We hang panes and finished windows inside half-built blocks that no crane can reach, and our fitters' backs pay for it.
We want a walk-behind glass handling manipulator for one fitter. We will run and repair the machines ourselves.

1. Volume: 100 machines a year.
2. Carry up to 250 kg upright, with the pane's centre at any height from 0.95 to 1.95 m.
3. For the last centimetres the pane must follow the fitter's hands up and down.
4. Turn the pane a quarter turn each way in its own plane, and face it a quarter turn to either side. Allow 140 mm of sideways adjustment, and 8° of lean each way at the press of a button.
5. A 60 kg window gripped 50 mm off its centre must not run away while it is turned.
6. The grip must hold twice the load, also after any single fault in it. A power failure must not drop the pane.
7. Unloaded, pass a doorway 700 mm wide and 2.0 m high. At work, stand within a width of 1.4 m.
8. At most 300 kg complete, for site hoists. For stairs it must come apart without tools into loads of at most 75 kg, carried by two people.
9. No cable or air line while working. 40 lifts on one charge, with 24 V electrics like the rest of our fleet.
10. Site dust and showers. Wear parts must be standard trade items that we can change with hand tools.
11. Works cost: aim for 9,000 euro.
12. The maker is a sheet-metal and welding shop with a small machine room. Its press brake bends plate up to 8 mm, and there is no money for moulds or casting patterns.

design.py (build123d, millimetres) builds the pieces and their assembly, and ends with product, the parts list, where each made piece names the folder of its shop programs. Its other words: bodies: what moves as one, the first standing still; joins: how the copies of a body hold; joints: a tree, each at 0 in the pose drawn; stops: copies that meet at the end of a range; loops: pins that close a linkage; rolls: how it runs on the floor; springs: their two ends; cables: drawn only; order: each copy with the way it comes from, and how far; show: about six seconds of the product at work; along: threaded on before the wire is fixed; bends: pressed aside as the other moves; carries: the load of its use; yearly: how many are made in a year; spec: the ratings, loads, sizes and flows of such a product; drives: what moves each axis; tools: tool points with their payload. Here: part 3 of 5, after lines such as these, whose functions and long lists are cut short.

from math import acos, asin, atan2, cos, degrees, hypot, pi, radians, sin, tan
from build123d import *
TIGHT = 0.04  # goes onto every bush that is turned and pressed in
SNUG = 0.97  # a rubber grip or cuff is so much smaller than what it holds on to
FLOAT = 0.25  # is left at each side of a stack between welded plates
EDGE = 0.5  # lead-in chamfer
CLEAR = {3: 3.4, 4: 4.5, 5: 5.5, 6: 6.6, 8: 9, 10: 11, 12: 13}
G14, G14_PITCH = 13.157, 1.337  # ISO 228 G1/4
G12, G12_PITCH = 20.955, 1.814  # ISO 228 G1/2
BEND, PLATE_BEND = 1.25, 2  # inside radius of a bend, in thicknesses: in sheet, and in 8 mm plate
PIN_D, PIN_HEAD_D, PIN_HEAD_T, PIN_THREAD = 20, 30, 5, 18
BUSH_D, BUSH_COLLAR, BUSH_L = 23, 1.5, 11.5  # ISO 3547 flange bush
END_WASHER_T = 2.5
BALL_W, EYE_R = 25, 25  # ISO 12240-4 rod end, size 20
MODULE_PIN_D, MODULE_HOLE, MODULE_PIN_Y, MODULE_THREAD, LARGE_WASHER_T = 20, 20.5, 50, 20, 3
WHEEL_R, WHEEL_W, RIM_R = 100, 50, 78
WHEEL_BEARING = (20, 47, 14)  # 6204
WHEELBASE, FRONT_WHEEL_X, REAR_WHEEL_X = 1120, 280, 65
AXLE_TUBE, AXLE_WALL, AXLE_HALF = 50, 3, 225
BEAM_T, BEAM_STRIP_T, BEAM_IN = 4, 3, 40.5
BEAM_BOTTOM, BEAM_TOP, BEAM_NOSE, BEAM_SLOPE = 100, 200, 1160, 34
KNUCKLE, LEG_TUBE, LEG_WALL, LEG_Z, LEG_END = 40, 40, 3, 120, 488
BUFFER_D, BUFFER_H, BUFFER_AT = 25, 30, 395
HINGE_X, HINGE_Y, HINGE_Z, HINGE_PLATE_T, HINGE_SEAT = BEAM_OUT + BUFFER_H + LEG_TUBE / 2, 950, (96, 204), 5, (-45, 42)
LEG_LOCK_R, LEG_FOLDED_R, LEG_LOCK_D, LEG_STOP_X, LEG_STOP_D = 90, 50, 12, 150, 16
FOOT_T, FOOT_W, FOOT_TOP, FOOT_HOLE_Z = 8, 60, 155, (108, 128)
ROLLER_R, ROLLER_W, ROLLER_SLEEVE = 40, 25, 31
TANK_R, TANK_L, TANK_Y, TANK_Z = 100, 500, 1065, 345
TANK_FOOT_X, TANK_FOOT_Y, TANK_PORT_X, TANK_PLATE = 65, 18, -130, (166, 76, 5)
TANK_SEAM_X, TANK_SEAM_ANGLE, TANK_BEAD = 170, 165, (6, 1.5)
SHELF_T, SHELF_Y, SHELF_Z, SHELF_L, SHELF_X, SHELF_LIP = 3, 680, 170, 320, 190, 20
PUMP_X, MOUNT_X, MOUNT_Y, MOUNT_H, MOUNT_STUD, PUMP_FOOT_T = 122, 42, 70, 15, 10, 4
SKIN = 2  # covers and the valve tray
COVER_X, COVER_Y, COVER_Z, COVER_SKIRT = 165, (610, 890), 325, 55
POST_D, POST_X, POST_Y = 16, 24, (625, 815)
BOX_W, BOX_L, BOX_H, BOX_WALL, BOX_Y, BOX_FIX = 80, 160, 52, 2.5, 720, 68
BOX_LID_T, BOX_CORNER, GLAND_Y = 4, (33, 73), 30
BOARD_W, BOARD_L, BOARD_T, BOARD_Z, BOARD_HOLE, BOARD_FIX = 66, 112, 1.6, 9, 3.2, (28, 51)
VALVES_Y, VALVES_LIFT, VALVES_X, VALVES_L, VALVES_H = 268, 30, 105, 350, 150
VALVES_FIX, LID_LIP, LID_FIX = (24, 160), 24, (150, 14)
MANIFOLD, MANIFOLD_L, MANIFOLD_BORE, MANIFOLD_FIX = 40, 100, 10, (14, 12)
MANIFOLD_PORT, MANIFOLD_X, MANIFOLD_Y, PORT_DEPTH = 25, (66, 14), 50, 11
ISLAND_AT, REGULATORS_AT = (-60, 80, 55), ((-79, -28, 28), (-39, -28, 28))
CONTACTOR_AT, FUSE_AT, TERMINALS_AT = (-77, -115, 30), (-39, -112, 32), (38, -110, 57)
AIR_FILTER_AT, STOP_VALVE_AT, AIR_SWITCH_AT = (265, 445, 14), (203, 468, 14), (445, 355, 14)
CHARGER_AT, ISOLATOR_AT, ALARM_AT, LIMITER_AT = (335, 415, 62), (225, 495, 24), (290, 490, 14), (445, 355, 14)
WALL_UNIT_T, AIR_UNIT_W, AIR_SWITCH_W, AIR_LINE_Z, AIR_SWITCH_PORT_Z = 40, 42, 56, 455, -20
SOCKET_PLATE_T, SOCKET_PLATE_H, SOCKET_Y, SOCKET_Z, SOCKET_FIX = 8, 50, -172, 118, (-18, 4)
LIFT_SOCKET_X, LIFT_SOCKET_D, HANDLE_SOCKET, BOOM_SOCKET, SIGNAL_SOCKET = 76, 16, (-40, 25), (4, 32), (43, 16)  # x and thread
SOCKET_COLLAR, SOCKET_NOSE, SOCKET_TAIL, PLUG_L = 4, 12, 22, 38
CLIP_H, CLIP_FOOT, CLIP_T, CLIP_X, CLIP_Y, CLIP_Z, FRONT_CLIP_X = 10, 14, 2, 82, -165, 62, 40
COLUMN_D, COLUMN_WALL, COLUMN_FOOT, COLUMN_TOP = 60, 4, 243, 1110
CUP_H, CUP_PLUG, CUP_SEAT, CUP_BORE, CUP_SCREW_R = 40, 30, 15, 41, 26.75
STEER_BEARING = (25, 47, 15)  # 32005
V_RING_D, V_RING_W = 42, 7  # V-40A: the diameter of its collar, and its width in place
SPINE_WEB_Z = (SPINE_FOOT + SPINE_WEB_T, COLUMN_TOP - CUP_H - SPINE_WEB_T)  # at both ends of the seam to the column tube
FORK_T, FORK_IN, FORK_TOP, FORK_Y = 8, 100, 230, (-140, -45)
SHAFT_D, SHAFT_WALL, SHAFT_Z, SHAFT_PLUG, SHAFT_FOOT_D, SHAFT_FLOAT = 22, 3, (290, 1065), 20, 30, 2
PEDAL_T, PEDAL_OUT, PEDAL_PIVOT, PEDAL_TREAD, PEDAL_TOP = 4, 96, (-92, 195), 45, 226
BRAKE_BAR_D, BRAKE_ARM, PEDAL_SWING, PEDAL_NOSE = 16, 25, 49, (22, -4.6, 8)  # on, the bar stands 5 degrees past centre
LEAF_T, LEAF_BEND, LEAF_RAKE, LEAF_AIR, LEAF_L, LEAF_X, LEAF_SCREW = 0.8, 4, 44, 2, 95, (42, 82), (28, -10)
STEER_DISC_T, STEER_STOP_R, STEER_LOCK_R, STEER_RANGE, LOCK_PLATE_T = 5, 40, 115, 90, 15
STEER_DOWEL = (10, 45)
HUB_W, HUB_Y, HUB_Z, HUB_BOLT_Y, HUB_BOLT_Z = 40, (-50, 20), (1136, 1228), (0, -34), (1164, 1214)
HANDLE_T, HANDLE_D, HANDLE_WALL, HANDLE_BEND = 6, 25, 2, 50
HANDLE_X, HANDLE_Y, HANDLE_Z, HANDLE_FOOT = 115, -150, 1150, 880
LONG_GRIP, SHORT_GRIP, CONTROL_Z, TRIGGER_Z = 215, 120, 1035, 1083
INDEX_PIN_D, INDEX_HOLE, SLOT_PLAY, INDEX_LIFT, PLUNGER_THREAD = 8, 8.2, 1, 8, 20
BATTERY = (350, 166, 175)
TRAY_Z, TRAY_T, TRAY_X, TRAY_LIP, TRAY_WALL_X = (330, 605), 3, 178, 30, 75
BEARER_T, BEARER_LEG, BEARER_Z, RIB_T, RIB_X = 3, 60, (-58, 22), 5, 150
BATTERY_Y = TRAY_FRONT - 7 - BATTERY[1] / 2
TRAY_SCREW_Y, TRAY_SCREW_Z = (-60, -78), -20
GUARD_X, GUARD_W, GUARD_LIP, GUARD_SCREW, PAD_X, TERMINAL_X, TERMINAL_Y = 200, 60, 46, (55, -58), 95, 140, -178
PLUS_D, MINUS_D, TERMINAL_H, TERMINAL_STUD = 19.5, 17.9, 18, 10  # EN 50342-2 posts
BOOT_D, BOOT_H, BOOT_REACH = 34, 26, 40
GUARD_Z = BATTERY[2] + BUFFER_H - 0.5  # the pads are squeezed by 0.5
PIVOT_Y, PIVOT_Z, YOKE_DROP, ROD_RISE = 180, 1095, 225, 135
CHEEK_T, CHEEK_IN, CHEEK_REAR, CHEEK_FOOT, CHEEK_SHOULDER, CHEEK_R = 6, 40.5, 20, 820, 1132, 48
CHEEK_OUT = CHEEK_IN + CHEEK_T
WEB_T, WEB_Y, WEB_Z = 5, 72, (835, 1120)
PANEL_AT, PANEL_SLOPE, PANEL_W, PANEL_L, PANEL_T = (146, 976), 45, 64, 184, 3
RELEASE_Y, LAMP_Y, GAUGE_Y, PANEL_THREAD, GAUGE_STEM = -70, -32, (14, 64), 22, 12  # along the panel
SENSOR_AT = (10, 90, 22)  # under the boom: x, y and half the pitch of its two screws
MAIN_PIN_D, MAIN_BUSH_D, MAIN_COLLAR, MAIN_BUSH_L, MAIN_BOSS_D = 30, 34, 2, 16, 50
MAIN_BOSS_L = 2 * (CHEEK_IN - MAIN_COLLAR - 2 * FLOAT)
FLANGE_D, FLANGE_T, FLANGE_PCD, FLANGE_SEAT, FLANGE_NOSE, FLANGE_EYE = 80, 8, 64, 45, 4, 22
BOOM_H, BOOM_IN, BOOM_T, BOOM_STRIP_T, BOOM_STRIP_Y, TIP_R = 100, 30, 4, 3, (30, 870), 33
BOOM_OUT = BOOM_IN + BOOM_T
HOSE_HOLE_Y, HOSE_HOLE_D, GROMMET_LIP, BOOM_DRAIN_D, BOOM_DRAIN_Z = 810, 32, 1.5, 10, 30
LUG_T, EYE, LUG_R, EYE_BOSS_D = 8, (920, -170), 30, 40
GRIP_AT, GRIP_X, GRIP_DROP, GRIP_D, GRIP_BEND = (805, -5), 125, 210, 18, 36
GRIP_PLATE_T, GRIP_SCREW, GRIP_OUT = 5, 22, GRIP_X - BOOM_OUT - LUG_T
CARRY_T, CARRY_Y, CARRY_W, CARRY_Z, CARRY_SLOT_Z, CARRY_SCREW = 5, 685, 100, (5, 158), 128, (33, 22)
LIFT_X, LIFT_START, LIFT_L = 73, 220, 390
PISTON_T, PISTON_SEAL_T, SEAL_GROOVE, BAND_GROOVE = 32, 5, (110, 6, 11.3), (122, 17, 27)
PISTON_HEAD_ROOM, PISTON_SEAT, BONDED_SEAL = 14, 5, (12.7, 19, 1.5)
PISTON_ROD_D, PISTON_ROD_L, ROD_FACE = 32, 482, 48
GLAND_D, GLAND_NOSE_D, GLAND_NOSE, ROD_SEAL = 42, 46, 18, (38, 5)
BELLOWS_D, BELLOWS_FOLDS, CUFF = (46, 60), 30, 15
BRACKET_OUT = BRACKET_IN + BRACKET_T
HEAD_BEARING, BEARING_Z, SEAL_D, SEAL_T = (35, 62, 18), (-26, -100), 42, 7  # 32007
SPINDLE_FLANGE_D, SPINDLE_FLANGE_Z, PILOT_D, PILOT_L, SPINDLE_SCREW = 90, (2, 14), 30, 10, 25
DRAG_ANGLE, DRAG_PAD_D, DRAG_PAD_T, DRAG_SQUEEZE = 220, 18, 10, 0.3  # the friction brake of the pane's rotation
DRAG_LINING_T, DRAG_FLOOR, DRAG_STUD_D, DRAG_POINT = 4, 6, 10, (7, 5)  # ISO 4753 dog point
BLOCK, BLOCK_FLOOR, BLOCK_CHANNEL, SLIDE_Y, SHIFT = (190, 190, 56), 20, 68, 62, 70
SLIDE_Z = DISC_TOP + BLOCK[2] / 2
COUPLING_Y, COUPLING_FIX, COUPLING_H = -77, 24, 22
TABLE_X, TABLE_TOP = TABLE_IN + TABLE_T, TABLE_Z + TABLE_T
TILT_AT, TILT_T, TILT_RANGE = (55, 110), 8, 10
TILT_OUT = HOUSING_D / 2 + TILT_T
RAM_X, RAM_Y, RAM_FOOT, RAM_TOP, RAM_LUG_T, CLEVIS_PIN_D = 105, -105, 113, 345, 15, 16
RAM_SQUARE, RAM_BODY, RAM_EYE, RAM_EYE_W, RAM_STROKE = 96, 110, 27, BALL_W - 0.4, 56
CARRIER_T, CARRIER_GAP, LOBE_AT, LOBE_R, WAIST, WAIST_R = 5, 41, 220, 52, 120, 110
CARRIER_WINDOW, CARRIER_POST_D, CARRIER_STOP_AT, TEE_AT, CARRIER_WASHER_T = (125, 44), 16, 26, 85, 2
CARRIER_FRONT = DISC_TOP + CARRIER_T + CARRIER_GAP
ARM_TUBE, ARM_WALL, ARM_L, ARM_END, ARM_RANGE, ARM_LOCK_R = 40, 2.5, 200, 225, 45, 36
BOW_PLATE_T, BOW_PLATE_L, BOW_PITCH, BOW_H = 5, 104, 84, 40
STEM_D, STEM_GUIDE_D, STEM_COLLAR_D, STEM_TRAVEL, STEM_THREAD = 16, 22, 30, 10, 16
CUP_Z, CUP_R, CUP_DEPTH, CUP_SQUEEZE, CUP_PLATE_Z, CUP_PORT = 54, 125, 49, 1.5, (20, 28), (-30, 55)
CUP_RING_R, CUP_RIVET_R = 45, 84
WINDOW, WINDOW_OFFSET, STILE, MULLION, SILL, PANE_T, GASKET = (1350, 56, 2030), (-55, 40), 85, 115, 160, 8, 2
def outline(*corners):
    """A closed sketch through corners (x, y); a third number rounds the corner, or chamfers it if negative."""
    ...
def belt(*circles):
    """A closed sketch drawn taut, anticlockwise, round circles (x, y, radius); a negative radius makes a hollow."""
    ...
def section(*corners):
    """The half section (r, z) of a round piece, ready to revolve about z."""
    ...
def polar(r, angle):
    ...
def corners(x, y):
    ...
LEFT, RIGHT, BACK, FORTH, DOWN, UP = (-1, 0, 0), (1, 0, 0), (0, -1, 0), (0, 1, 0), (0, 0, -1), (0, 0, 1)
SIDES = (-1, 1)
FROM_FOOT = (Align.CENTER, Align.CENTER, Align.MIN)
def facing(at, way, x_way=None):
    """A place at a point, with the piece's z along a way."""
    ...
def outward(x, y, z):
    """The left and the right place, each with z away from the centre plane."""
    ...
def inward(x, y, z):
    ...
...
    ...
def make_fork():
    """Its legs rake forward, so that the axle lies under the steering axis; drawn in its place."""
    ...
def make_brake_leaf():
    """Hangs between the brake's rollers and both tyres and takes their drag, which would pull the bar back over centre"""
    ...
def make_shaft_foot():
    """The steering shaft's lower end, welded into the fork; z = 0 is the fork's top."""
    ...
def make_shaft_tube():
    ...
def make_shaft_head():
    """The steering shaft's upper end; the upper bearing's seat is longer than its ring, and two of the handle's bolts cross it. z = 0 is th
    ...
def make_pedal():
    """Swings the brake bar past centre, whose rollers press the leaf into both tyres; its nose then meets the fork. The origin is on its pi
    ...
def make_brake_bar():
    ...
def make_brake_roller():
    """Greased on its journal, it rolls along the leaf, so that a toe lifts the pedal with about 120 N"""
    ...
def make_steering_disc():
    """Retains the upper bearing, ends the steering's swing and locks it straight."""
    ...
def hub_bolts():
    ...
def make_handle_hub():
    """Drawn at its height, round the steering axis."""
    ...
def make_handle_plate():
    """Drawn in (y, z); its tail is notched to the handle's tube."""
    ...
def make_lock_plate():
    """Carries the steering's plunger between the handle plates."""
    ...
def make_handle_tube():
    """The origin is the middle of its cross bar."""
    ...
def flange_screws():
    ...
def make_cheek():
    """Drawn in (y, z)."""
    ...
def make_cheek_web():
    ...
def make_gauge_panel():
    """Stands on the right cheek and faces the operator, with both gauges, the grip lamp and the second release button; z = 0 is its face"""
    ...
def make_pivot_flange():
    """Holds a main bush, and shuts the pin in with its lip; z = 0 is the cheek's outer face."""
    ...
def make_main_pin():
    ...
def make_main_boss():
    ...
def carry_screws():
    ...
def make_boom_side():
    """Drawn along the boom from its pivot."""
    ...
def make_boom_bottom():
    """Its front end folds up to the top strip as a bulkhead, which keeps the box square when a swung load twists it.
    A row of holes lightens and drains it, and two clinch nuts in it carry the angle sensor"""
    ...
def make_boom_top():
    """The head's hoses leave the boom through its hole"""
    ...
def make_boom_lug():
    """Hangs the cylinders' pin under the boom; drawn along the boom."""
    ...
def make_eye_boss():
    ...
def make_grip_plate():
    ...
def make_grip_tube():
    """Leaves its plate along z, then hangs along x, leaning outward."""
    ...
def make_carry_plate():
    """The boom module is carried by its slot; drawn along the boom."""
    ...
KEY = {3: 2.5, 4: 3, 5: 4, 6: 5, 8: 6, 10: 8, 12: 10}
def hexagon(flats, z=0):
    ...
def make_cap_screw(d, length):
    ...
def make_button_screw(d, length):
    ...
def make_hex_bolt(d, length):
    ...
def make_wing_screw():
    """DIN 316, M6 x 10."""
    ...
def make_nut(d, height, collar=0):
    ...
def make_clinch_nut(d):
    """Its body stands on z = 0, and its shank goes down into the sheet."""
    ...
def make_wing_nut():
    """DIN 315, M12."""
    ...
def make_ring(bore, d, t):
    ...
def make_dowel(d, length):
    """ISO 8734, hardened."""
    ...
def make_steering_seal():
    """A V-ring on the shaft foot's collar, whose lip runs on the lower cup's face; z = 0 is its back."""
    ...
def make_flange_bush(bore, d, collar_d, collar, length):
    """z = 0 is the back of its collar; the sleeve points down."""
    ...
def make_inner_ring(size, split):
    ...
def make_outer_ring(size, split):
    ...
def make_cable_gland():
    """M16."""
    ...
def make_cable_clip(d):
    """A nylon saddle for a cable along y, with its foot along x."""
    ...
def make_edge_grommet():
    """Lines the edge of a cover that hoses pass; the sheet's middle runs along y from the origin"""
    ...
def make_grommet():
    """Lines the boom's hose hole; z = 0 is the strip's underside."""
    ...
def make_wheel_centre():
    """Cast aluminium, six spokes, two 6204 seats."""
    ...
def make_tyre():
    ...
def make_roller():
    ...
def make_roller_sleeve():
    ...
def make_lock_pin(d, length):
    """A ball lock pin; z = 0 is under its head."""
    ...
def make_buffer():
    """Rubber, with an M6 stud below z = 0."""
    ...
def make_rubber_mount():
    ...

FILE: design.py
def tank_ports():
    """G1/4: inlet, outlet, relief, drain, and the gauge's at the front"""
    boss = TANK_R + 6
    return [*outward(TANK_L / 2, 0, 0), Pos(TANK_PORT_X, 0, boss), Pos(TANK_PORT_X, 0, -boss) * FLIP, facing((-TANK_PORT_X, boss, 0), FORTH)]


def make_tank():
    """Along x, on two saddles; a weld bead runs round each dished end and along the shell."""
    end, foot, wall = TANK_L / 2 - 6, BEAM_TOP + TANK_PLATE[2] - TANK_Z, 2.5
    with BuildPart() as tank:
        for inset, mode in ((0, Mode.ADD), (wall, Mode.SUBTRACT)):
            r, x = TANK_R - inset, end - inset
            if not inset:
                with Locations(*[(s * TANK_FOOT_X, 0, foot) for s in SIDES]):
                    Box(20, 70, -foot - 80, align=FROM_FOOT)
                with Locations(*tank_ports()):
                    Cylinder(12, 14, align=(Align.CENTER, Align.CENTER, Align.MAX))
                with Locations(*outward(TANK_SEAM_X, 0, 0)):
                    Cylinder(TANK_R + TANK_BEAD[1], TANK_BEAD[0])
                chamfer([edge for edge in tank.edges().filter_by(GeomType.CIRCLE) if edge.radius > TANK_R], 1)
                with Locations(facing((0, *polar(TANK_R, TANK_SEAM_ANGLE)), (0, *polar(1, TANK_SEAM_ANGLE)))):
                    Box(2 * TANK_SEAM_X, TANK_BEAD[0] - 1, TANK_BEAD[1])
            revolve(outline((-x, 0), (-x, 0.5 * r, 100 - inset), (42 - x, r, 45 - inset), (x - 42, r, 45 - inset), (x, 0.5 * r, 100 - inset), (x, 0)), Axis.X, mode=mode)
        with Locations(*tank_ports()):
            Hole(G14 / 2, 16)
        with Locations(*[(x, y, foot) for x, y in corners(TANK_FOOT_X, TANK_FOOT_Y)]):
            Hole(8 / 2, 14)
    return tank.part


def make_fitting(*outer, thread=G14, length=8):
    """A round part on a pipe thread, which points down from z = 0; outer gives its half outline."""
    with BuildPart() as fitting:
        revolve(section((3, -length), (thread / 2, -length, -0.6), (thread / 2, 0), *outer, (0, outer[-1][1]), (0, 0), (3, 0)), Axis.Z)
    return fitting.part


def make_elbow(r=7.5, reach=24, thread=G14, length=8, height=14):
    """A swivel elbow: its thread points down and its hose socket along x."""
    with BuildPart() as elbow:
        add(make_fitting((r + 1.5, 0), (r + 1.5, 5), (r + 0.5, 5), (r + 0.5, height + r + 1, -1), thread=thread, length=length))
        with Locations(facing((0, 0, height), RIGHT)):
            Cylinder(r - 1, reach, align=FROM_FOOT)
    return elbow.part


def make_inlet_valve():
    return make_elbow(r=12, reach=95, height=18)


def make_blocking_valve():
    return make_elbow(r=12, reach=32, thread=G12, length=12, height=20)


def make_relief_valve():
    return make_fitting((9, 0), (9, 8), (7, 8), (7, 30), (4, 30), (4, 36))


def make_drain_cock():
    return make_fitting((8, 0), (8, 8), (5, 8), (5, 16), (9, 16), (9, 20))


def make_silencer():
    """Its flow fuse shuts when the piston passes 100 mm/s, and makes an air cushion of the rod side"""
    return make_fitting((12, 0), (12, 55, -2), thread=G12, length=12)


def make_hose_union():
    with BuildPart() as union:
        add(make_fitting((7, 0), (7, 18, -1), (5.5, 18), (5.5, 20), (7, 20), (7, 22)))
        extrude(hexagon(17), 6, UP)
    return union.part


def make_socket(d):
    """A bulkhead socket, whose thread points down from z = 0."""
    with BuildPart() as socket:
        revolve(section((0, -SOCKET_TAIL), (d / 2 - 1, -SOCKET_TAIL, -1), (d / 2 - 1, -SOCKET_PLATE_T), (d / 2, -SOCKET_PLATE_T), (d / 2, SOCKET_NOSE, -EDGE),
                        (0, SOCKET_NOSE)), Axis.Z)
        extrude(hexagon(d + 3), SOCKET_COLLAR, UP)
    return socket.part


def make_plug(d):
    """Drawn on its socket, where a hand ring holds it against the collar; each size has its own key"""
    r, ring, floor = d / 2, SOCKET_NOSE + 8, SOCKET_NOSE + 3
    with BuildPart() as plug:
        revolve(section((r, SOCKET_COLLAR), (r + 3, SOCKET_COLLAR, -EDGE), (r + 3, ring, -1), (r, ring), (r, PLUG_L, 1), (0, PLUG_L), (0, floor), (r, floor)), Axis.Z)
    return plug.part


def make_parking_coupling():
    return make_fitting((11, 0), (11, 6), (12.5, 6), (12.5, 20, -2), length=6)


def make_reserve():
    return make_fitting((10, 0), (10, 6), (30, 6, 10), (30, 100, 14))


def make_vacuum_switch():
    return make_fitting((8, 0), (8, 10), (14, 10), (14, 45), (16, 45), (16, 70, -2))


def make_gauge(length=8):
    return make_fitting((9, 0), (9, 6), (20, 6, 3), (20, 32, -1), length=length)


def make_gauge_elbow():
    """Screws onto a gauge's stem from behind the panel, which lies above z = 0; its hose socket lies along x."""
    with BuildPart() as elbow:
        revolve(section((G14 / 2, 0), (9, 0), (9, -12), (6, -12), (6, -24, -1), (0, -24), (0, -10), (G14 / 2, -10)), Axis.Z)
        with Locations(facing((0, 0, -18), RIGHT)):
            Cylinder(4.5, 16, align=FROM_FOOT)
    return elbow.part


def make_panel_unit(*head):
    """A 22 mm panel device; head gives the half outline of what stands in front of the panel."""
    r = PANEL_THREAD / 2
    with BuildPart() as device:
        revolve(section((0, -32), (r - 1, -32, -1), (r - 1, -14), (r, -14), (r, 0), *head, (0, head[-1][1])), Axis.Z)
    return device.part


def make_grip_lamp():
    return make_panel_unit((14.5, 0), (14.5, 4), (12, 4), (12, 13, 6))


def make_release_button():
    """The button lies sunk in its shroud."""
    return make_panel_unit((16, 0), (16, 18, 1), (13, 18), (13, 8), (11, 8), (11, 11, 1))


def make_check_valve():
    return make_fitting((10, 0), (10, 30, -2), (7, 30), (7, 40))


def make_vacuum_filter():
    return make_fitting((8, 0), (8, 5), (15, 5, 2), (15, 35, 2), (7, 35), (7, 44))


def make_pump(motor_r, motor_l, case_r, head_r, top):
    """A direct-current pump: motor along y, crankcase behind it and the head on top; z = 0 is under its feet."""
    axis, case_y = case_r - 7, -MOUNT_Y - 50
    with BuildPart() as pump:
        with Locations(*[(0, s * MOUNT_Y) for s in SIDES]):
            Box(2 * MOUNT_X + 20, 20, PUMP_FOOT_T, align=FROM_FOOT)
            Box(40, 20, axis, align=FROM_FOOT)
        with Locations(*corners(MOUNT_X, MOUNT_Y)):
            Hole(CLEAR[6] / 2)
        body = outline((0, case_y - 35), (case_r, case_y - 35, 8), (case_r, case_y + 28, 6), (motor_r + 3, case_y + 34), (motor_r + 3, case_y + 50), (motor_r, case_y + 50),
                       (motor_r, case_y + motor_l), (motor_r + 2, case_y + motor_l), (motor_r + 2, case_y + motor_l + 28, 6), (0, case_y + motor_l + 28))
        revolve(Pos(0, 0, axis) * body, Axis((0, 0, axis), FORTH))
        with Locations((0, case_y, axis)):
            Cylinder(head_r - 8, top - axis, align=FROM_FOOT)
        with Locations(*[(0, case_y, top - 22 - 7 * k) for k in range(1, 4)]):
            Cylinder(head_r, 3, align=FROM_FOOT)
        with BuildSketch(Plane((0, case_y, top - 22))):
            RectangleRounded(2 * head_r, 2 * head_r, 8)
        extrude(amount=22)
        with Locations(*[(x, case_y + y, top) for x, y in corners(head_r - 7, head_r - 7)]):
            Cylinder(4, 3, align=FROM_FOOT)
    return pump.part


def make_compressor():
    return make_pump(30, 240, 48, 32, 135)


def make_vacuum_pump():
    return make_pump(28, 190, 42, 40, 122)


def make_floor_unit(half, w, h, top_d=0, top_h=0, ribs=0, rib_h=26):
    """A unit on a foot plate, whose two screws lie along y."""
    with BuildPart() as unit:
        Box(min(w, 30), 2 * half + 10, 4, align=FROM_FOOT)
        with BuildSketch():
            RectangleRounded(w, 2 * half - 14, 3)
        extrude(amount=h)
        if top_d:
            Cylinder(top_d / 2, h + top_h, align=FROM_FOOT)
        if ribs:
            with Locations((0, 0, h)):
                with GridLocations(0, (2 * half - 14) / ribs, 1, ribs):
                    Box(w - 10, (2 * half - 14) / ribs - 3, rib_h, align=FROM_FOOT)
        with Locations(*[(0, s * half) for s in SIDES]):
            Hole(CLEAR[4] / 2)
    return unit.part


def make_valve_island():
    return make_floor_unit(ISLAND_AT[2], 70, 35, ribs=5)


def make_balance_regulator():
    return make_floor_unit(REGULATORS_AT[0][2], 38, 50, 30, 40)


def make_load_regulator():
    """It has a pilot's socket on top, and no knob."""
    return make_floor_unit(REGULATORS_AT[1][2], 38, 50, 12, 14)


def make_contactor():
    return make_floor_unit(CONTACTOR_AT[2], 44, 52, ribs=2)


def make_main_fuse():
    return make_floor_unit(FUSE_AT[2], 24, 28)


def make_terminal_block():
    return make_floor_unit(TERMINALS_AT[2], 45, 32, ribs=16, rib_h=13)


def make_head_coupling():
    return make_floor_unit(COUPLING_FIX, 26, COUPLING_H)


def make_angle_sensor():
    return make_floor_unit(SENSOR_AT[2], 30, 16)


def make_wall_unit(half, w, z, *turned, ports=()):
    """A body against a wall at x = 0, with two screws through it along x; turned gives (radius, from, to) of upright round parts."""
    with BuildPart() as unit:
        with BuildSketch(Plane.YZ):
            with Locations((0, sum(z) / 2)):
                RectangleRounded(w, z[1] - z[0], 3)
        extrude(amount=WALL_UNIT_T)
        for r, start, end in turned:
            revolve(Pos(UNIT_AXIS, 0) * section((0, start), (r, start, r / 2), (r, end), (0, end)), Axis((UNIT_AXIS, 0, 0), UP))
        with Locations(*[facing((0, s * half, 0), RIGHT) for s in SIDES]):
            Hole(CLEAR[4] / 2)
        for port in ports:
            with Locations(port):
                Hole(G14 / 2, PORT_DEPTH)
    return unit.part


def make_air_filter():
    with BuildPart() as regulator:
        add(make_wall_unit(AIR_FILTER_AT[2], AIR_UNIT_W, (-30, 20), (17, -105, -28), (6, -120, -100), ports=[FILTER_PORT]))
        with Locations((UNIT_AXIS, 0, 20)):
            Hole(5, 10)
    return regulator.part


def make_stop_valve():
    return make_wall_unit(STOP_VALVE_AT[2], AIR_UNIT_W, (-38, 10), (9, -78, -36), ports=[STOP_PORT])


def make_air_switch():
    return make_wall_unit(AIR_SWITCH_AT[2], AIR_SWITCH_W, (-45, 30), (17, -105, -43), ports=SWITCH_PORTS)


def make_charger():
    return make_wall_unit(CHARGER_AT[2], 140, (-30, 30))


def make_isolator():
    return make_wall_unit(ISOLATOR_AT[2], 60, (-25, 15), (12, 10, 32))


def make_alarm():
    return make_wall_unit(ALARM_AT[2], 56, (-32, 10), (15, 8, 34))


def make_load_limiter():
    return make_wall_unit(LIMITER_AT[2], 56, (-45, 30))


def make_regulator_knob():
    with BuildPart() as knob:
        revolve(section((0, -10), (5, -10), (5, 0), (19, 0), (19, 20), (15, 24), (15, 56, 3), (0, 56)), Axis.Z)
        with PolarLocations(16, 10):
            with Locations((0, 0, 28)):
                Cylinder(2.5, 30, align=FROM_FOOT, mode=Mode.SUBTRACT)
    return knob.part


def make_stop_button():
    with BuildPart() as button:
        revolve(section((0, 0), (11, 0), (11, 10), (20, 10), (20, 30, 13), (0, 30)), Axis.Z)
    return button.part


def make_box():
    """An enclosure with brass inserts for its lid and for the board."""
    with BuildPart() as box:
        with BuildSketch():
            RectangleRounded(BOX_W, BOX_L, 5)
        extrude(amount=BOX_H)
        with BuildSketch(Plane.XY.offset(BOX_WALL)):
            RectangleRounded(BOX_W - 2 * BOX_WALL, BOX_L - 2 * BOX_WALL, 3)
            with Locations(*corners(*BOX_CORNER)):
                Circle(6, mode=Mode.SUBTRACT)
        extrude(amount=BOX_H, mode=Mode.SUBTRACT)
        with Locations(*corners(*BOARD_FIX)):
            Cylinder(3.5, BOARD_Z, align=FROM_FOOT)
        with Locations(*[(x, y, BOARD_Z) for x, y in corners(*BOARD_FIX)]):
            Hole(3 / 2, 6.5)
        with Locations(*[(x, y, BOX_H) for x, y in corners(*BOX_CORNER)]):
            Hole(4 / 2, 11)
        with Locations(*[(0, s * BOX_FIX) for s in SIDES]):
            Hole(CLEAR[4] / 2)
    return box.part


def make_box_lid():
    with BuildPart() as lid:
        with BuildSketch():
            RectangleRounded(BOX_W, BOX_L, 5)
            with Locations(*corners(*BOX_CORNER)):
                Circle(CLEAR[4] / 2, mode=Mode.SUBTRACT)
            with Locations(*[(0, s * GLAND_Y) for s in SIDES]):
                Circle(16 / 2, mode=Mode.SUBTRACT)
        extrude(amount=BOX_LID_T)
    return lid.part


def make_battery():
    """A ribbed case with a lid and two M6 inserts; z = 0 is its underside."""
    w, depth, h = BATTERY
    with BuildPart() as battery:
        with BuildSketch():
            RectangleRounded(w, depth, 6)
        extrude(amount=h)
        with Locations(*[(s * w / 2, k * 32, 12) for s in SIDES for k in (-1.5, -0.5, 0.5, 1.5)]):
            Box(5, 18, h - 50, align=FROM_FOOT, mode=Mode.SUBTRACT)
        with BuildSketch(Plane.XY.offset(h - 24)):
            Rectangle(w, depth)
            RectangleRounded(w - 3, depth - 3, 5, mode=Mode.SUBTRACT)
        extrude(amount=2, mode=Mode.SUBTRACT)
        with Locations(*[(s * TERMINAL_X, TERMINAL_Y - BATTERY_Y, h) for s in SIDES]):
            Hole(6 / 2, TERMINAL_STUD + 2)
    return battery.part


def make_terminal_post(d):
    """Screws into a battery's insert. Plus is the thicker, so that the clamps don't fit crosswise; the taper is left off"""
    with BuildPart() as post:
        revolve(section((0, -TERMINAL_STUD), (3, -TERMINAL_STUD, -0.6), (3, 0), (d / 2, 0), (d / 2, TERMINAL_H, -1), (0, TERMINAL_H)), Axis.Z)
        extrude(hexagon(KEY[6], TERMINAL_H), 6, DOWN, mode=Mode.SUBTRACT)
    return post.part


def make_terminal_boot(post_d):
    """A clamp that is pushed onto a post by hand, in its boot; the lead leaves along y. On plus, its snout holds a fuse"""
    with BuildPart() as boot:
        revolve(section((0, 0), (BOOT_D / 2, 0), (BOOT_D / 2, BOOT_H, 3), (0, BOOT_H)), Axis.Z)
        Box(TERMINAL_H, BOOT_REACH, TERMINAL_H, align=(Align.CENTER, Align.MIN, Align.MIN))
        Cylinder(SNUG * post_d / 2, TERMINAL_H + 1, align=FROM_FOOT, mode=Mode.SUBTRACT)
    return boot.part


def make_grip(tube, d, length):
    """A rubber grip, closed below z = 0."""
    bore = SNUG * tube
    with BuildPart() as grip:
        revolve(section((0, -4), (d / 2, -4, 3), (d / 2, length, 2), (bore / 2, length), (bore / 2, 0), (0, 0)), Axis.Z)
    return grip.part


def make_control():
    """The pilot regulator that sets the loaded balance, and so raises and lowers the pane; it clamps round the handle, with its knob to the rear."""
    with BuildPart() as control:
        with BuildSketch(Plane.XZ.offset(-22)):
            RectangleRounded(62, 58, 18)
        extrude(amount=50)
        Hole(HANDLE_D / 2)
        with Locations(facing((0, -28, 0), BACK)):
            Hole(5, 10)
    return control.part


def make_control_knob():
    with BuildPart() as knob:
        revolve(section((0, -10), (5, -10), (5, 0), (17, 0), (17, 16, 4), (0, 16)), Axis.Z)
    return knob.part


def make_trigger():
    """Two buttons tilt and one grips. The lever under it releases, but only while the other hand holds the button on the gauge panel."""
    with BuildPart() as trigger:
        with BuildSketch():
            with Locations((0, -14)):
                RectangleRounded(40, 90, 8)
        extrude(amount=14, both=True)
        with Locations((-10, -47, 14), (10, -47, 14), (0, -25, 14)):
            Cylinder(7, 4, align=FROM_FOOT)
        with BuildSketch(Plane.XY.offset(-14)):
            with Locations((0, -70)):
                SlotOverall(76, 14, 90)
        extrude(amount=-2)
        Hole(HANDLE_D / 2)
    return trigger.part


def make_plunger_body():
    """GN 617 type, M16 x 1.5; z = 0 is under its hexagon."""
    with BuildPart() as body:
        revolve(section((0, -PLUNGER_THREAD), (8, -PLUNGER_THREAD, -1), (8, 0), (7, 0), (7, 24), (0, 24)), Axis.Z)
        extrude(hexagon(19), 8, UP)
        Hole(INDEX_PIN_D / 2 + 0.05)
    return body.part


def make_plunger_pin():
    tip = -PLUNGER_THREAD - 6.5
    with BuildPart() as pin:
        revolve(section((0, tip), (INDEX_PIN_D / 2, tip, -0.8), (INDEX_PIN_D / 2, 24), (8, 24), (8, 34), (14, 38), (14, 46, 3), (0, 46)), Axis.Z)
    return pin.part


def make_star_knob(*point):
    """The corners (r, z) draw the end of its stud; z = 0 is the tip."""
    with BuildPart() as knob:
        revolve(section((0, 0), *point, (point[-1][0], 22), (8, 22), (8, 33), (20, 35), (20, 47, 3), (0, 47)), Axis.Z)
        with PolarLocations(23, 6):
            Hole(7)
    return knob.part


def make_clamp_knob():
    """Its M8 stud has a brass tip."""
    return make_star_knob((4, 0, -1))


def make_drag_knob():
    d, length = DRAG_POINT
    return make_star_knob((d / 2, 0, -EDGE), (d / 2, length), (DRAG_STUD_D / 2, length, -EDGE))


def make_drag_pad():
    """The steel back of the lining, which swivels on the knob's point. The spring ring that keeps it there is drawn as one with it"""
    r, socket, ring = DRAG_PAD_D / 2, DRAG_POINT[0] / 2 + FLOAT, (DRAG_POINT[0] - TIGHT) / 2
    with BuildPart() as pad:
        revolve(section((0, DRAG_LINING_T), (r, DRAG_LINING_T), (r, DRAG_PAD_T, -EDGE), (socket, DRAG_PAD_T), (ring, DRAG_PAD_T - 1), (ring, DRAG_PAD_T - 2),
                        (socket, DRAG_PAD_T - 2), (socket, DRAG_FLOOR), (0, DRAG_FLOOR)), Axis.Z)
    return pad.part


def make_drag_lining():
    """Rubs on the index disc at z = 0."""
    with BuildPart() as lining:
        Cylinder(DRAG_PAD_D / 2, DRAG_LINING_T, align=FROM_FOOT)
    return lining.part


def make_drag_label():
    """Tells the fitter, beside the brake's knob, to grip heavy panes at their centre; z = 0 is its back."""
    with BuildPart() as label:
        with BuildSketch():
            RectangleRounded(56, 26, 3)
        extrude(amount=1)
    return label.part


def make_bellows():
    """Its wide cuff grips the gland at z = 0, its narrow cuff the piston rod."""
    step, wall = (BELLOWS_L - 2 * CUFF - 6) / (2 * BELLOWS_FOLDS), 1.5
    wide, narrow = SNUG * GLAND_NOSE_D / 2, SNUG * PISTON_ROD_D / 2
    inside = [(wide, 0), (wide, CUFF + 1),
              *((BELLOWS_D[k % 2] / 2 - wall, CUFF + 3 + k * step) for k in range(1, 2 * BELLOWS_FOLDS)),
              (narrow, BELLOWS_L - CUFF), (narrow, BELLOWS_L)]
    with BuildPart() as bellows:
        revolve(section(*inside, *[(r + wall, z) for r, z in inside[::-1]]), Axis.Z)
    return bellows.part

def make_ram_body():
    """A compact cylinder, ISO 21287, bore 80; it hangs from its eye at the origin, which lies along x."""
    half, bottom = RAM_SQUARE / 2, -RAM_EYE - RAM_BODY
    with BuildPart() as body:
        with BuildSketch(Plane.XY.offset(bottom), Plane.XY.offset(-RAM_EYE - 14)):
            RectangleRounded(RAM_SQUARE, RAM_SQUARE, 9)
        extrude(amount=14)
        with Locations((0, 0, bottom)):
            Cylinder(half - 3, RAM_BODY, align=FROM_FOOT)
            with Locations(*corners(36, 36)):
                Cylinder(9.5, RAM_BODY, align=FROM_FOOT)
        extrude(Plane.YZ * belt((-26, -RAM_EYE, 0), (26, -RAM_EYE, 0), (0, 0, 18)), RAM_EYE_W / 2, both=True)
        with Locations(facing((0, 0, 0), RIGHT)):
            Hole(PIN_D / 2)
        with Locations(*[facing((0, s * 15, 7 - RAM_EYE), RIGHT) for s in SIDES]):
            Hole(3)
        with Locations((0, 0, bottom)):
            Hole(10.05, RAM_BODY - 6)
    return body.part


def make_ram_rod():
    """Its rod, with an ISO 8140 clevis whose pin lies along x at the origin."""
    with BuildPart() as rod:
        extrude(Plane.YZ * outline((-15, -16, 14), (15, -16, 14), (15, 36), (-15, 36)), 16, both=True)
        with Locations((0, 0, -20)):
            Box(RAM_LUG_T + 1, 40, 44, align=FROM_FOOT, mode=Mode.SUBTRACT)
        revolve(section((0, 36), (13, 36), (13, 50), (10, 50), (10, 165), (0, 165)), Axis.Z)
        with Locations(facing((0, 0, 0), RIGHT)):
            Hole(CLEVIS_PIN_D / 2)
    return rod.part


def make_bow():
    """A bow handle, tapped M5 in both feet."""
    half = BOW_PITCH / 2
    with BuildPart() as bow:
        with BuildLine():
            FilletPolyline((-half, 0, 0), (-half, 0, BOW_H), (half, 0, BOW_H), (half, 0, 0), radius=12)
        with BuildSketch(Plane((-half, 0, 0))):
            Circle(5.5)
        sweep()
        with Locations(*[(s * half, 0) for s in SIDES]):
            Hole(5 / 2, 10)
    return bow.part


def make_cup_plate():
    """The cup's backing plate, M16 in its boss; z runs toward the glass."""
    back, front = CUP_PLATE_Z
    with BuildPart() as plate:
        revolve(section((STEM_D / 2, 0), (18, 0, -1), (18, back - 2, 4), (CUP_RING_R, back - 2, -1), (CUP_RING_R, back), (100, back), (100, front),
                        (0, front), (0, 17), (STEM_D / 2, 17)), Axis.Z)
        with Locations((0, 0, back - 2.5)):
            with PolarLocations(CUP_RIVET_R, 6, 30):
                Cone(3, 5, 2.5, align=FROM_FOOT)
        with Locations(CUP_PORT):
            Hole(G14 / 2)
    return plate.part


def make_cup_seal():
    back, front = CUP_PLATE_Z
    with BuildPart() as seal:
        revolve(section((100, back), (94, back), (94, back - 3), (106, back - 3, 2), (108, front + 3, 3), (CUP_R, CUP_DEPTH - 2), (CUP_R, CUP_DEPTH), (CUP_R - 8, CUP_DEPTH),
                        (98, front + 8), (88, front + 8, 2), (88, front), (100, front)), Axis.Z)
    return seal.part


def make_vacuum_tee():
    """A flat splitter with one screw: one hose in, two out."""
    with BuildPart() as tee:
        with BuildSketch():
            RectangleRounded(36, 26, 5)
        extrude(amount=14)
        Hole(CLEAR[5] / 2)
    return tee.part


def window_lights():
    """The middle of each pane's opening, and its size."""
    w, h = (WINDOW[0] - MULLION) / 2 - STILE, WINDOW[2] - STILE - SILL
    return [(s * (MULLION + w) / 2, (SILL - STILE) / 2) for s in SIDES], w, h


def make_window_frame():
    """Two sashes in a frame, drawn in (x, z); y = 0 is the near face of the glass."""
    lights, w, h = window_lights()
    near = (PANE_T - WINDOW[1]) / 2
    with BuildPart() as frame:
        with Locations((0, PANE_T / 2, 0)):
            Box(*WINDOW)
        with Locations(*[(x, 0, z) for x, z in lights]):
            Box(w, 2 * WINDOW[1], h, mode=Mode.SUBTRACT)
        with Locations(*[(x, near, z) for x, z in lights]):
            Box(w + 30, 20, h + 30, mode=Mode.SUBTRACT)
        with Locations((0, near, 0)):
            Box(6, 10, WINDOW[2], mode=Mode.SUBTRACT)
    return frame.part


def make_window_pane():
    _, w, h = window_lights()
    with BuildPart() as pane:
        with Locations((0, PANE_T / 2, 0)):
            Box(w - 2 * GASKET, PANE_T, h - 2 * GASKET)
    return pane.part


def make_window_gasket():
    _, w, h = window_lights()
    with BuildPart() as gasket:
        with Locations((0, PANE_T / 2, 0)):
            Box(w, PANE_T + 2 * GASKET, h)
            Box(w - 6 * GASKET, WINDOW[1], h - 6 * GASKET, mode=Mode.SUBTRACT)
        add(make_window_pane(), mode=Mode.SUBTRACT)
    return gasket.part


# ---------------------------------------------------------------- Assembly

def copies(piece, places):
    return [place * piece for place in places]


def on(parents, *places):
    """Every place, on every parent."""
    return [parent * place for parent in parents for place in places]


def lifted(spots, z, way=UP):
    return [facing((x, y, z), way) for x, y in spots]


if __name__ == "__main__":
    pin_ends = [place * facing((0, 0, -grip / 2), DOWN) for places, grip in PINS.values() for place in places]
    ends = pin_ends + on(WHEELS[:2], Pos(0, 0, WHEEL_W / 2)) + on(ARMS, facing((ARM_L, 0, -ARM_TUBE / 2), DOWN))
    bearings = on(WHEELS, Pos(0, 0, -WHEEL_W / 2), Pos(0, 0, WHEEL_W / 2 - WHEEL_BEARING[2])) + [Pos(0, 0, COLUMN_TOP - CUP_SEAT)]
    tapers = on(HUBS, *[Pos(0, 0, z) for z in BEARING_Z])
    rollers = on(OUTRIGGERS, facing((LEG_END + FOOT_T + ROLLER_SLEEVE / 2, 0, ROLLER_R), RIGHT))
    mounts = on(SHELVES, *[Pos(PUMP_X + x, y) for x, y in corners(MOUNT_X, MOUNT_Y)])
    posts = [(s * POST_X, y) for y in POST_Y for s in SIDES]
    flanges = [place for z in (PIVOT_Z, PIVOT_Z - YOKE_DROP) for place in outward(CHEEK_OUT, PIVOT_Y, z)]
    pin_heads = {name: on(places, facing((-half, 0, 0), LEFT)) for name, (places, half) in MODULE_PINS.items()}
    pin_shoulders = [place * facing((half + 2 * FLOAT, 0, 0), RIGHT, UP) for places, half in MODULE_PINS.values() for place in places]
    knuckle_z = BUSH_COLLAR + 0.5
    bushes = [*on(OUTRIGGERS, Pos(0, 0, HINGE_Z[1] - knuckle_z), Pos(0, 0, HINGE_Z[0] + knuckle_z) * FLIP),
              *on([TIP], *outward(BRACKET_OUT, 0, 0)), *on([SWING], *outward(TILT_OUT, *TILT_AT))]
    sensor_screws = on([SENSOR], *[Pos(0, s * SENSOR_AT[2]) for s in SIDES])
    gauges, devices = (on([PANEL], *[Pos(0, y) for y in along]) for along in (GAUGE_Y, (LAMP_Y, RELEASE_Y)))
    locknuts = on(HUBS, Pos(0, 0, BEARING_Z[1]) * FLIP)
    guard_screws = [(s * GUARD_SCREW[0], GUARD_SCREW[1]) for s in SIDES]
    rod_face = PISTON_T - PISTON_SEAT + PISTON_ROD_L
    shaft_ends = [place for s in SIDES for place in on([SWING], *outward(TABLE_X, s * SLIDE_Y, SLIDE_Z))]
    clevises = on([SWING], *outward(RAM_X + 16, RAM_Y, RAM_FOOT))
    spindle_screws = corners(SPINDLE_SCREW, SPINDLE_SCREW)
    tees = on([ROTATE], *[Pos(0, s * TEE_AT, CARRIER_FRONT + CARRIER_T) for s in SIDES])
    ports, right_leg = manifold_ports(), Pos(HANDLE_X, HANDLE_Y)

    assembly = Compound(children=[
        *copies(make_beam_side(), flanking(BEAM_IN, BEAM_T)),  # Beam side
        Location() * make_beam_top(),  # Beam top-1
        Location() * make_beam_bottom(),  # Beam bottom-1
        facing((0, WHEELBASE, WHEEL_R), RIGHT) * make_axle_tube(),  # Axle tube-1
        *copies(make_stub_axle(), outward(AXLE_HALF, WHEELBASE, WHEEL_R)),  # Stub axle
        *copies(make_hinge_plate(), on([HINGE], Pos(0, 0, HINGE_Z[0] - HINGE_PLATE_T), Pos(0, 0, HINGE_Z[1]))),  # Hinge plate
        Pos(0, TANK_Y, BEAM_TOP) * make_tank_plate(),  # Tank plate-1
        *copies(make_leg_stop(), [HINGE * Pos(s * LEG_STOP_X, (LEG_TUBE + LEG_STOP_D) / 2, HINGE_Z[0]) for s in SIDES]),  # Leg stop
        *copies(make_pump_shelf(), SHELVES),  # Pump shelf
        *copies(make_clinch_nut(6), on(mounts, Pos(0, 0, -SHELF_T) * FLIP)),  # Shelf nut
        *copies(make_clinch_nut(4), on([BOX], *lifted([(0, s * BOX_FIX) for s in SIDES], -BEAM_STRIP_T, DOWN))),  # Box nut
        *copies(make_cover_post(), lifted(posts, BEAM_TOP)),  # Cover post
        *copies(make_tray_post(), on([VALVES], *lifted(corners(*VALVES_FIX), -VALVES_LIFT))),  # Tray post
        *copies(make_wheel_centre(), WHEELS),  # Wheel centre
        *copies(make_tyre(), WHEELS),  # Tyre
        *copies(make_outer_ring(WHEEL_BEARING, 28.6), bearings),  # Bearing outer ring
        *copies(make_inner_ring(WHEEL_BEARING, 28.6), bearings),  # Bearing inner ring
        *copies(make_wheel_spacer(), on(WHEELS, Pos(0, 0, WHEEL_BEARING[2] - WHEEL_W / 2))),  # Wheel spacer
        *copies(make_knuckle(), on(OUTRIGGERS, Pos(0, 0, HINGE_Z[0] + knuckle_z))),  # Knuckle
        *copies(make_leg(), on(OUTRIGGERS, Pos(0, 0, LEG_Z))),  # Leg
        *copies(make_leg_foot(), on(OUTRIGGERS, facing((LEG_END, 0, 0), RIGHT))),  # Leg foot
        *copies(make_roller(), rollers),  # Roller
        *copies(make_roller_sleeve(), rollers),  # Roller sleeve
        *copies(make_hex_bolt(10, 55), on(rollers, Pos(0, 0, ROLLER_SLEEVE / 2))),  # Roller bolt
        *copies(make_nut(10, 8.4, 3), on(OUTRIGGERS, facing((LEG_END, 0, ROLLER_R), LEFT))),  # Roller nut
        *copies(make_buffer(), [leg * facing((BUFFER_AT, -s * LEG_TUBE / 2, LEG_Z), (0, -s, 0)) for s, leg in zip(SIDES, OUTRIGGERS)]),  # Leg buffer
        *copies(make_lock_pin(LEG_LOCK_D, 128), LEG_LOCKS),  # Leg lock pin
        *copies(make_outrigger_pin(), PINS["Outrigger pin"][0]),  # Outrigger pin
        *copies(make_flange_bush(PIN_D, BUSH_D, 30, BUSH_COLLAR, BUSH_L), bushes),  # Bush
        *copies(make_ring(10.5, 30, END_WASHER_T), ends),  # End washer
        *copies(make_button_screw(10, 16), on(ends, Pos(0, 0, END_WASHER_T))),  # End screw

        TANK * make_tank(),  # Tank-1
        *copies(make_cap_screw(8, 16), lifted([(x, TANK_Y + y) for x, y in corners(TANK_FOOT_X, TANK_FOOT_Y)], BEAM_TOP, DOWN)),  # Tank screw
        INLET * make_inlet_valve(),  # Inlet valve-1
        OUTLET * make_elbow(),  # Tank elbow-1
        TANK * tank_ports()[2] * make_relief_valve(),  # Relief valve-1
        TANK * tank_ports()[3] * make_drain_cock(),  # Drain cock-1
        TANK * tank_ports()[4] * make_gauge(),  # Tank gauge-1
        *copies(make_rubber_mount(), mounts),  # Rubber mount
        *copies(make_cap_screw(6, 10), on(mounts, Pos(0, 0, MOUNT_H + PUMP_FOOT_T))),  # Pump screw
        Pos(-PUMP_X, SHELF_Y, SHELF_Z + MOUNT_H) * make_compressor(),  # Compressor-1
        Pos(PUMP_X, SHELF_Y, SHELF_Z + MOUNT_H) * make_vacuum_pump(),  # Vacuum pump-1
        BOX * make_box(),  # Control box-1
        *copies(make_cap_screw(4, 8), on([BOX], *lifted([(0, s * BOX_FIX) for s in SIDES], BOX_WALL))),  # Box screw
        BOX * Pos(0, 0, BOARD_Z) * make_relay_board(),  # Relay board-1
        *copies(make_cap_screw(3, 6), on([BOX], *lifted(corners(*BOARD_FIX), BOARD_Z + BOARD_T))),  # Board screw
        BOX * Pos(0, 0, BOX_H) * make_box_lid(),  # Box lid-1
        *copies(make_button_screw(4, 12), on([BOX], *lifted(corners(*BOX_CORNER), BOX_H + BOX_LID_T))),  # Box lid screw
        *copies(make_cable_gland(), on([BOX], *lifted([(0, s * GLAND_Y) for s in SIDES], BOX_H + BOX_LID_T))),  # Cable gland
        Pos(0, 0, COVER_Z) * make_pump_cover(),  # Pump cover-1
        *copies(make_button_screw(6, 12), lifted(posts, COVER_Z)),  # Cover screw
        VALVES * make_valve_tray(),  # Valve tray-1
        *copies(make_button_screw(6, 12), on([VALVES], *lifted(corners(*VALVES_FIX), SKIN))),  # Valve tray screw
        *copies(make_clinch_nut(4), on([VALVES], *tray_nuts())),  # Valve tray nut
        VALVES * CLIPS[0] * make_cable_clip(10),  # Floor clip-1
        VALVES * CLIPS[1] * make_cable_clip(8),  # Wall clip-1
        VALVES * CLIPS[2] * make_cable_clip(6),  # Front clip-1
        *copies(make_button_screw(4, 6), on(on([VALVES], *CLIPS), Pos(CLIP_FOOT, 0, CLIP_T))),  # Clip screw
        *copies(make_manifold(), MANIFOLDS),  # Manifold
        *copies(make_cap_screw(4, 45), on([VALVES], *lifted(manifold_screws(), SKIN + MANIFOLD))),  # Manifold screw
        *copies(make_reserve(), on(MANIFOLDS, ports[0])),  # Vacuum reserve
        *copies(make_vacuum_switch(), on(MANIFOLDS, ports[1])),  # Vacuum switch
        *copies(make_check_valve(), [MANIFOLDS[0] * ports[3], MANIFOLDS[1] * ports[2]]),  # Check valve
        *copies(make_vacuum_filter(), [MANIFOLDS[0] * ports[2], MANIFOLDS[1] * ports[3]]),  # Vacuum filter
        VALVES * Pos(*ISLAND_AT[:2], SKIN) * make_valve_island(),  # Valve island-1
        VALVES * Pos(*REGULATORS_AT[0][:2], SKIN) * make_balance_regulator(),  # Balance regulator-1
        VALVES * Pos(*REGULATORS_AT[1][:2], SKIN) * make_load_regulator(),  # Load regulator-1
        VALVES * Pos(*CONTACTOR_AT[:2], SKIN) * make_contactor(),  # Contactor-1
        VALVES * Pos(*FUSE_AT[:2], SKIN) * make_main_fuse(),  # Main fuse-1
        VALVES * Location((*TERMINALS_AT[:2], SKIN), (0, 0, 90)) * make_terminal_block(),  # Terminal block-1
        *copies(make_cap_screw(4, 8), on([VALVES], *lifted(floor_screws(), SKIN + 4))),  # Floor screw
        ON_WALL[0] * make_air_filter(),  # Filter regulator-1
        ON_WALL[0] * Pos(UNIT_AXIS, 0, 20) * make_regulator_knob(),  # Regulator knob-1
        ON_WALL[1] * make_stop_valve(),  # Stop valve-1
        ON_WALL[1] * Pos(UNIT_AXIS, 0, 10) * make_stop_button(),  # Stop button-1
        ON_WALL[2] * make_air_switch(),  # Pressure switch-1
        ON_WALL[3] * make_charger(),  # Charger-1
        ON_WALL[4] * make_isolator(),  # Isolator-1
        ON_WALL[5] * make_alarm(),  # Alarm-1
        ON_WALL[6] * make_load_limiter(),  # Load limiter-1
        ON_WALL[0] * FILTER_PORT * make_elbow(),  # Supply tee-1
        *copies(make_hose_union(), [ON_WALL[1] * STOP_PORT, *on([ON_WALL[2]], *SWITCH_PORTS)]),  # Hose union
        *copies(make_cap_screw(4, 45), [VALVES * facing((s * (VALVES_X + WALL_UNIT_T), y, z), (s, 0, 0)) for s, y, z in wall_screws()]),  # Wall screw
        SOCKET_PLATE * make_socket_plate(),  # Socket plate-1
        *copies(make_button_screw(4, 12), on([VALVES], *socket_plate_screws(VALVES_X))),  # Socket plate screw
        *copies(make_socket(LIFT_SOCKET_D), LIFT_SOCKETS),  # Lift socket
        *copies(make_plug(LIFT_SOCKET_D), LIFT_SOCKETS),  # Lift plug
        TO_HANDLE * make_socket(HANDLE_SOCKET[1]),  # Handle socket-1
        TO_HANDLE * make_plug(HANDLE_SOCKET[1]),  # Handle plug-1
        TO_BOOM * make_socket(BOOM_SOCKET[1]),  # Boom socket-1
        TO_BOOM * make_plug(BOOM_SOCKET[1]),  # Boom plug-1
        TO_SENSORS * make_socket(SIGNAL_SOCKET[1]),  # Signal socket-1
        TO_SENSORS * make_plug(SIGNAL_SOCKET[1]),  # Signal plug-1
        VALVES * make_valve_lid(),  # Valve lid-1
        *copies(make_edge_grommet(), [Pos(0, COVER_Y[0], COVER_Z - SKIN / 2),
                                      VALVES * Pos(0, -VALVES_L / 2, VALVES_H + BEND * SKIN + SKIN / 2)]),  # Edge grommet
        *copies(make_button_screw(4, 6), [VALVES * facing((s * (VALVES_X + SKIN), y, z), (s, 0, 0)) for s, y, z in lid_screws()]),  # Lid screw

        Pos(0, 0, COLUMN_FOOT + CUP_H) * make_column_tube(),  # Column tube-1
        Pos(0, 0, COLUMN_FOOT) * FLIP * make_lower_cup(),  # Lower cup-1
        Pos(0, 0, COLUMN_TOP) * make_upper_cup(),  # Upper cup-1
        Pos(0, MODULE_PIN_Y) * make_spine(),  # Spine-1
        *copies(make_spine_web(), [Pos(0, MODULE_PIN_Y, z) for z in SPINE_WEB_Z]),  # Spine web
        *copies(make_tray_bearer(), TRAYS),  # Tray bearer
        *copies(make_bearer_rib(), on(TRAYS, *[Location((0, 0, sum(BEARER_Z) / 2), (0, turn, 0)) for turn in (180, 0)])),  # Bearer rib
        *copies(make_beam_pin(), pin_heads["Beam pin"]),  # Beam pin
        *copies(make_cheek_pin(), pin_heads["Cheek pin"]),  # Cheek pin
        *copies(make_ring(13, 37, LARGE_WASHER_T), pin_shoulders),  # Module washer
        *copies(make_wing_nut(), on(pin_shoulders, Pos(0, 0, LARGE_WASHER_T))),  # Wing nut
        *copies(make_battery_tray(), TRAYS),  # Battery tray
        *copies(make_button_screw(6, 10), on(TRAYS, *[p for y in TRAY_SCREW_Y for p in outward(TRAY_X + BEARER_T, y, TRAY_SCREW_Z)])),  # Tray screw
        *copies(make_clinch_nut(6), on(TRAYS, *[p for y in TRAY_SCREW_Y for p in inward(TRAY_X - TRAY_T, y, TRAY_SCREW_Z)])),  # Tray nut
        *copies(make_clinch_nut(6), on(TRAYS, *lifted(guard_screws, GUARD_Z - TRAY_T, DOWN))),  # Guard nut
        *copies(make_battery(), on(TRAYS, Pos(0, BATTERY_Y))),  # Battery
        *copies(make_terminal_post(PLUS_D), PLUS),  # Plus post
        *copies(make_terminal_post(MINUS_D), MINUS),  # Minus post
        *copies(make_terminal_boot(PLUS_D), PLUS),  # Terminal fuse
        *copies(make_terminal_boot(MINUS_D), MINUS),  # Terminal boot
        *copies(make_battery_guard(), on(TRAYS, Pos(0, 0, GUARD_Z))),  # Battery guard
        *copies(make_buffer(), on(TRAYS, *lifted([(s * PAD_X, TERMINAL_Y) for s in SIDES], GUARD_Z, DOWN))),  # Battery pad
        *copies(make_wing_screw(), on(TRAYS, *lifted(guard_screws, GUARD_Z + TRAY_T))),  # Guard screw
        Location() * make_fork(),  # Fork-1
        Pos(0, 0, FORK_TOP) * make_shaft_foot(),  # Shaft foot-1
        Pos(0, 0, SHAFT_Z[0]) * make_shaft_tube(),  # Shaft tube-1
        Pos(0, 0, SHAFT_Z[1]) * make_shaft_head(),  # Shaft head-1
        Pos(0, 0, COLUMN_FOOT) * make_outer_ring(STEER_BEARING, 39),  # Steering bearing cup-1
        Pos(0, 0, COLUMN_FOOT) * make_inner_ring(STEER_BEARING, 39),  # Steering bearing cone-1
        Pos(0, 0, COLUMN_FOOT - V_RING_W) * make_steering_seal(),  # Steering seal-1
        *copies(make_rear_axle(), PINS["Rear axle"][0]),  # Rear axle
        facing((WHEEL_W / 2 - REAR_WHEEL_X, 0, WHEEL_R), RIGHT) * make_axle_spacer(),  # Axle spacer-1
        *copies(make_fork_spacer(), inward(FORK_IN, 0, WHEEL_R)),  # Fork spacer
        Location() * make_brake_leaf(),  # Brake leaf-1
        *copies(make_button_screw(6, 8), [facing((x, y, z - LEAF_T), DOWN) for x, y, z in leaf_screws()]),  # Leaf screw
        PEDAL * make_pedal(),  # Pedal-1
        PEDAL * facing((0, 0, -BRAKE_ARM), RIGHT) * make_brake_bar(),  # Brake bar-1
        *copies(make_brake_roller(), BRAKE_ROLLERS),  # Brake roller
        *copies(make_button_screw(6, 12), on([PEDAL], *outward(PEDAL_OUT, 0, -BRAKE_ARM))),  # Brake bar screw
        *copies(make_button_screw(8, 25), on([PEDAL], *outward(FORK_IN + FORK_T, 0, 0))),  # Pedal screw
        *copies(make_nut(8, 6.8, 2.4), on([PEDAL], *inward(PEDAL_OUT - PEDAL_T, 0, 0))),  # Pedal nut
        *copies(make_ring(8.4, 16, 1.6), on([PEDAL], *inward(FORK_IN, 0, 0), *outward(PEDAL_OUT, 0, 0))),  # Pedal washer
        *copies(make_ring(8.4, 16, 0.5), on([PEDAL], *outward(PEDAL_OUT + 1.75, 0, 0))),  # Wave washer
        Pos(0, 0, COLUMN_TOP) * make_steering_disc(),  # Steering disc-1
        *copies(make_button_screw(4, 12), lifted(cup_screws(), COLUMN_TOP + STEER_DISC_T)),  # Disc screw
        Pos(0, 0, HUB_Z[0]) * FLIP * make_steering_spacer(),  # Steering spacer-1
        Location() * make_handle_hub(),  # Handle hub-1
        Pos(0, -STEER_STOP_R, COLUMN_TOP + 1) * make_dowel(*STEER_DOWEL),  # Steering dowel-1
        *copies(make_handle_plate(), flanking(HUB_W / 2, HANDLE_T)),  # Handle plate
        PLUNGERS[0] * make_lock_plate(),  # Lock plate-1
        Pos(0, HANDLE_Y, HANDLE_Z) * make_handle_tube(),  # Handle tube-1
        *copies(make_cap_screw(6, 60), [facing((-HUB_W / 2 - HANDLE_T, y, z), LEFT) for y, z in hub_bolts()]),  # Handle bolt
        *copies(make_nut(6, 5.2, 1.8), [facing((HUB_W / 2 + HANDLE_T, y, z), RIGHT) for y, z in hub_bolts()]),  # Handle nut
        Pos(-HANDLE_X, HANDLE_Y, HANDLE_FOOT) * make_grip(HANDLE_D, 35, LONG_GRIP),  # Long grip-1
        right_leg * Pos(0, 0, HANDLE_FOOT) * make_grip(HANDLE_D, 32, SHORT_GRIP),  # Short grip-1
        right_leg * Pos(0, 0, CONTROL_Z) * make_control(),  # Balance control-1
        right_leg * facing((0, -28, CONTROL_Z), BACK) * make_control_knob(),  # Control knob-1
        right_leg * Pos(0, 0, TRIGGER_Z) * make_trigger(),  # Button valve-1
        *copies(make_plunger_body(), PLUNGERS),  # Plunger body
        *copies(make_plunger_pin(), PLUNGERS),  # Plunger pin

        *copies(make_cheek(), flanking(CHEEK_IN, CHEEK_T)),  # Cheek
        facing((0, WEB_Y + WEB_T, WEB_Z[0]), BACK) * make_cheek_web(),  # Cheek web-1
        PANEL * make_gauge_panel(),  # Gauge panel-1
        *copies(make_gauge(GAUGE_STEM), gauges),  # Vacuum gauge
        *copies(make_gauge_elbow(), [gauge * Location((0, 0, -PANEL_T), (0, 0, 270 + 30 * s)) for s, gauge in zip(SIDES, gauges)]),  # Gauge elbow
        devices[0] * make_grip_lamp(),  # Grip lamp-1
        devices[1] * make_release_button(),  # Release button-1

        *copies(make_ring(PANEL_THREAD, 28, 6), on(devices, Pos(0, 0, -PANEL_T) * FLIP)),  # Panel nut
        *copies(make_pivot_flange(), flanges),  # Pivot flange
        *copies(make_flange_bush(MAIN_PIN_D, MAIN_BUSH_D, 42, MAIN_COLLAR, MAIN_BUSH_L), on(flanges, Pos(0, 0, -CHEEK_T) * FLIP)),  # Main bush
        *copies(make_button_screw(6, 14), on(flanges, *lifted(flange_screws(), FLANGE_T))),  # Flange screw
        *copies(make_main_pin(), on([BOOM, YOKE], facing((0, 0, 0), RIGHT))),  # Main pin
        BOOM * facing((-MAIN_BOSS_L / 2, 0, 0), RIGHT) * make_main_boss(),  # Main boss-1
        YOKE * facing((-MAIN_BOSS_L / 2, 0, 0), RIGHT) * make_main_boss(),  # Yoke boss-1
        *copies(make_boom_side(), on([BOOM], *flanking(BOOM_IN, BOOM_T))),  # Boom side
        BOOM * Pos(0, 0, -BOOM_H / 2) * make_boom_bottom(),  # Boom bottom-1
        SENSOR * make_angle_sensor(),  # Angle sensor-1
        *copies(make_cap_screw(4, 10), on(sensor_screws, Pos(0, 0, 4))),  # Sensor screw
        *copies(make_clinch_nut(4), on(sensor_screws, Pos(0, 0, -BOOM_STRIP_T) * FLIP)),  # Sensor nut
        BOOM * Pos(0, 0, BOOM_H / 2 - BOOM_STRIP_T) * make_boom_top(),  # Boom top-1
        *copies(make_boom_lug(), on([BOOM], *flanking(BOOM_OUT, LUG_T))),  # Boom lug
        BOOM * facing((BALL_W / 2 - LIFT_X, *EYE), RIGHT) * make_eye_boss(),  # Eye boss-1
        *copies(make_eye_pin(), PINS["Eye pin"][0]),  # Eye pin
        *copies(make_tip_pin(), pin_heads["Tip pin"]),  # Tip pin
        *copies(make_grip_plate(), GRIPS),  # Grip plate
        *copies(make_grip_tube(), GRIPS),  # Grip tube
        *copies(make_button_screw(6, 12), on(GRIPS, *lifted([(0, s * GRIP_SCREW) for s in SIDES], GRIP_PLATE_T))),  # Grip screw
        *copies(make_grip(GRIP_D, 28, 110), on(GRIPS, GRIP_HANG * facing((GRIP_DROP, 0, 0), LEFT))),  # Boom grip
        *copies(make_carry_plate(), on([BOOM], *flanking(BOOM_OUT, CARRY_T))),  # Carry plate
        *copies(make_button_screw(6, 14), on([BOOM], *[p for y, z in carry_screws() for p in outward(BOOM_OUT + CARRY_T, y, z)])),  # Carry screw
        *copies(make_clinch_nut(6), on([BOOM], *[p for y, z in carry_screws() for p in inward(BOOM_IN, y, z)])),  # Carry nut
        BOOM * Pos(0, HOSE_HOLE_Y, BOOM_H / 2 - BOOM_STRIP_T) * make_grommet(),  # Grommet-1
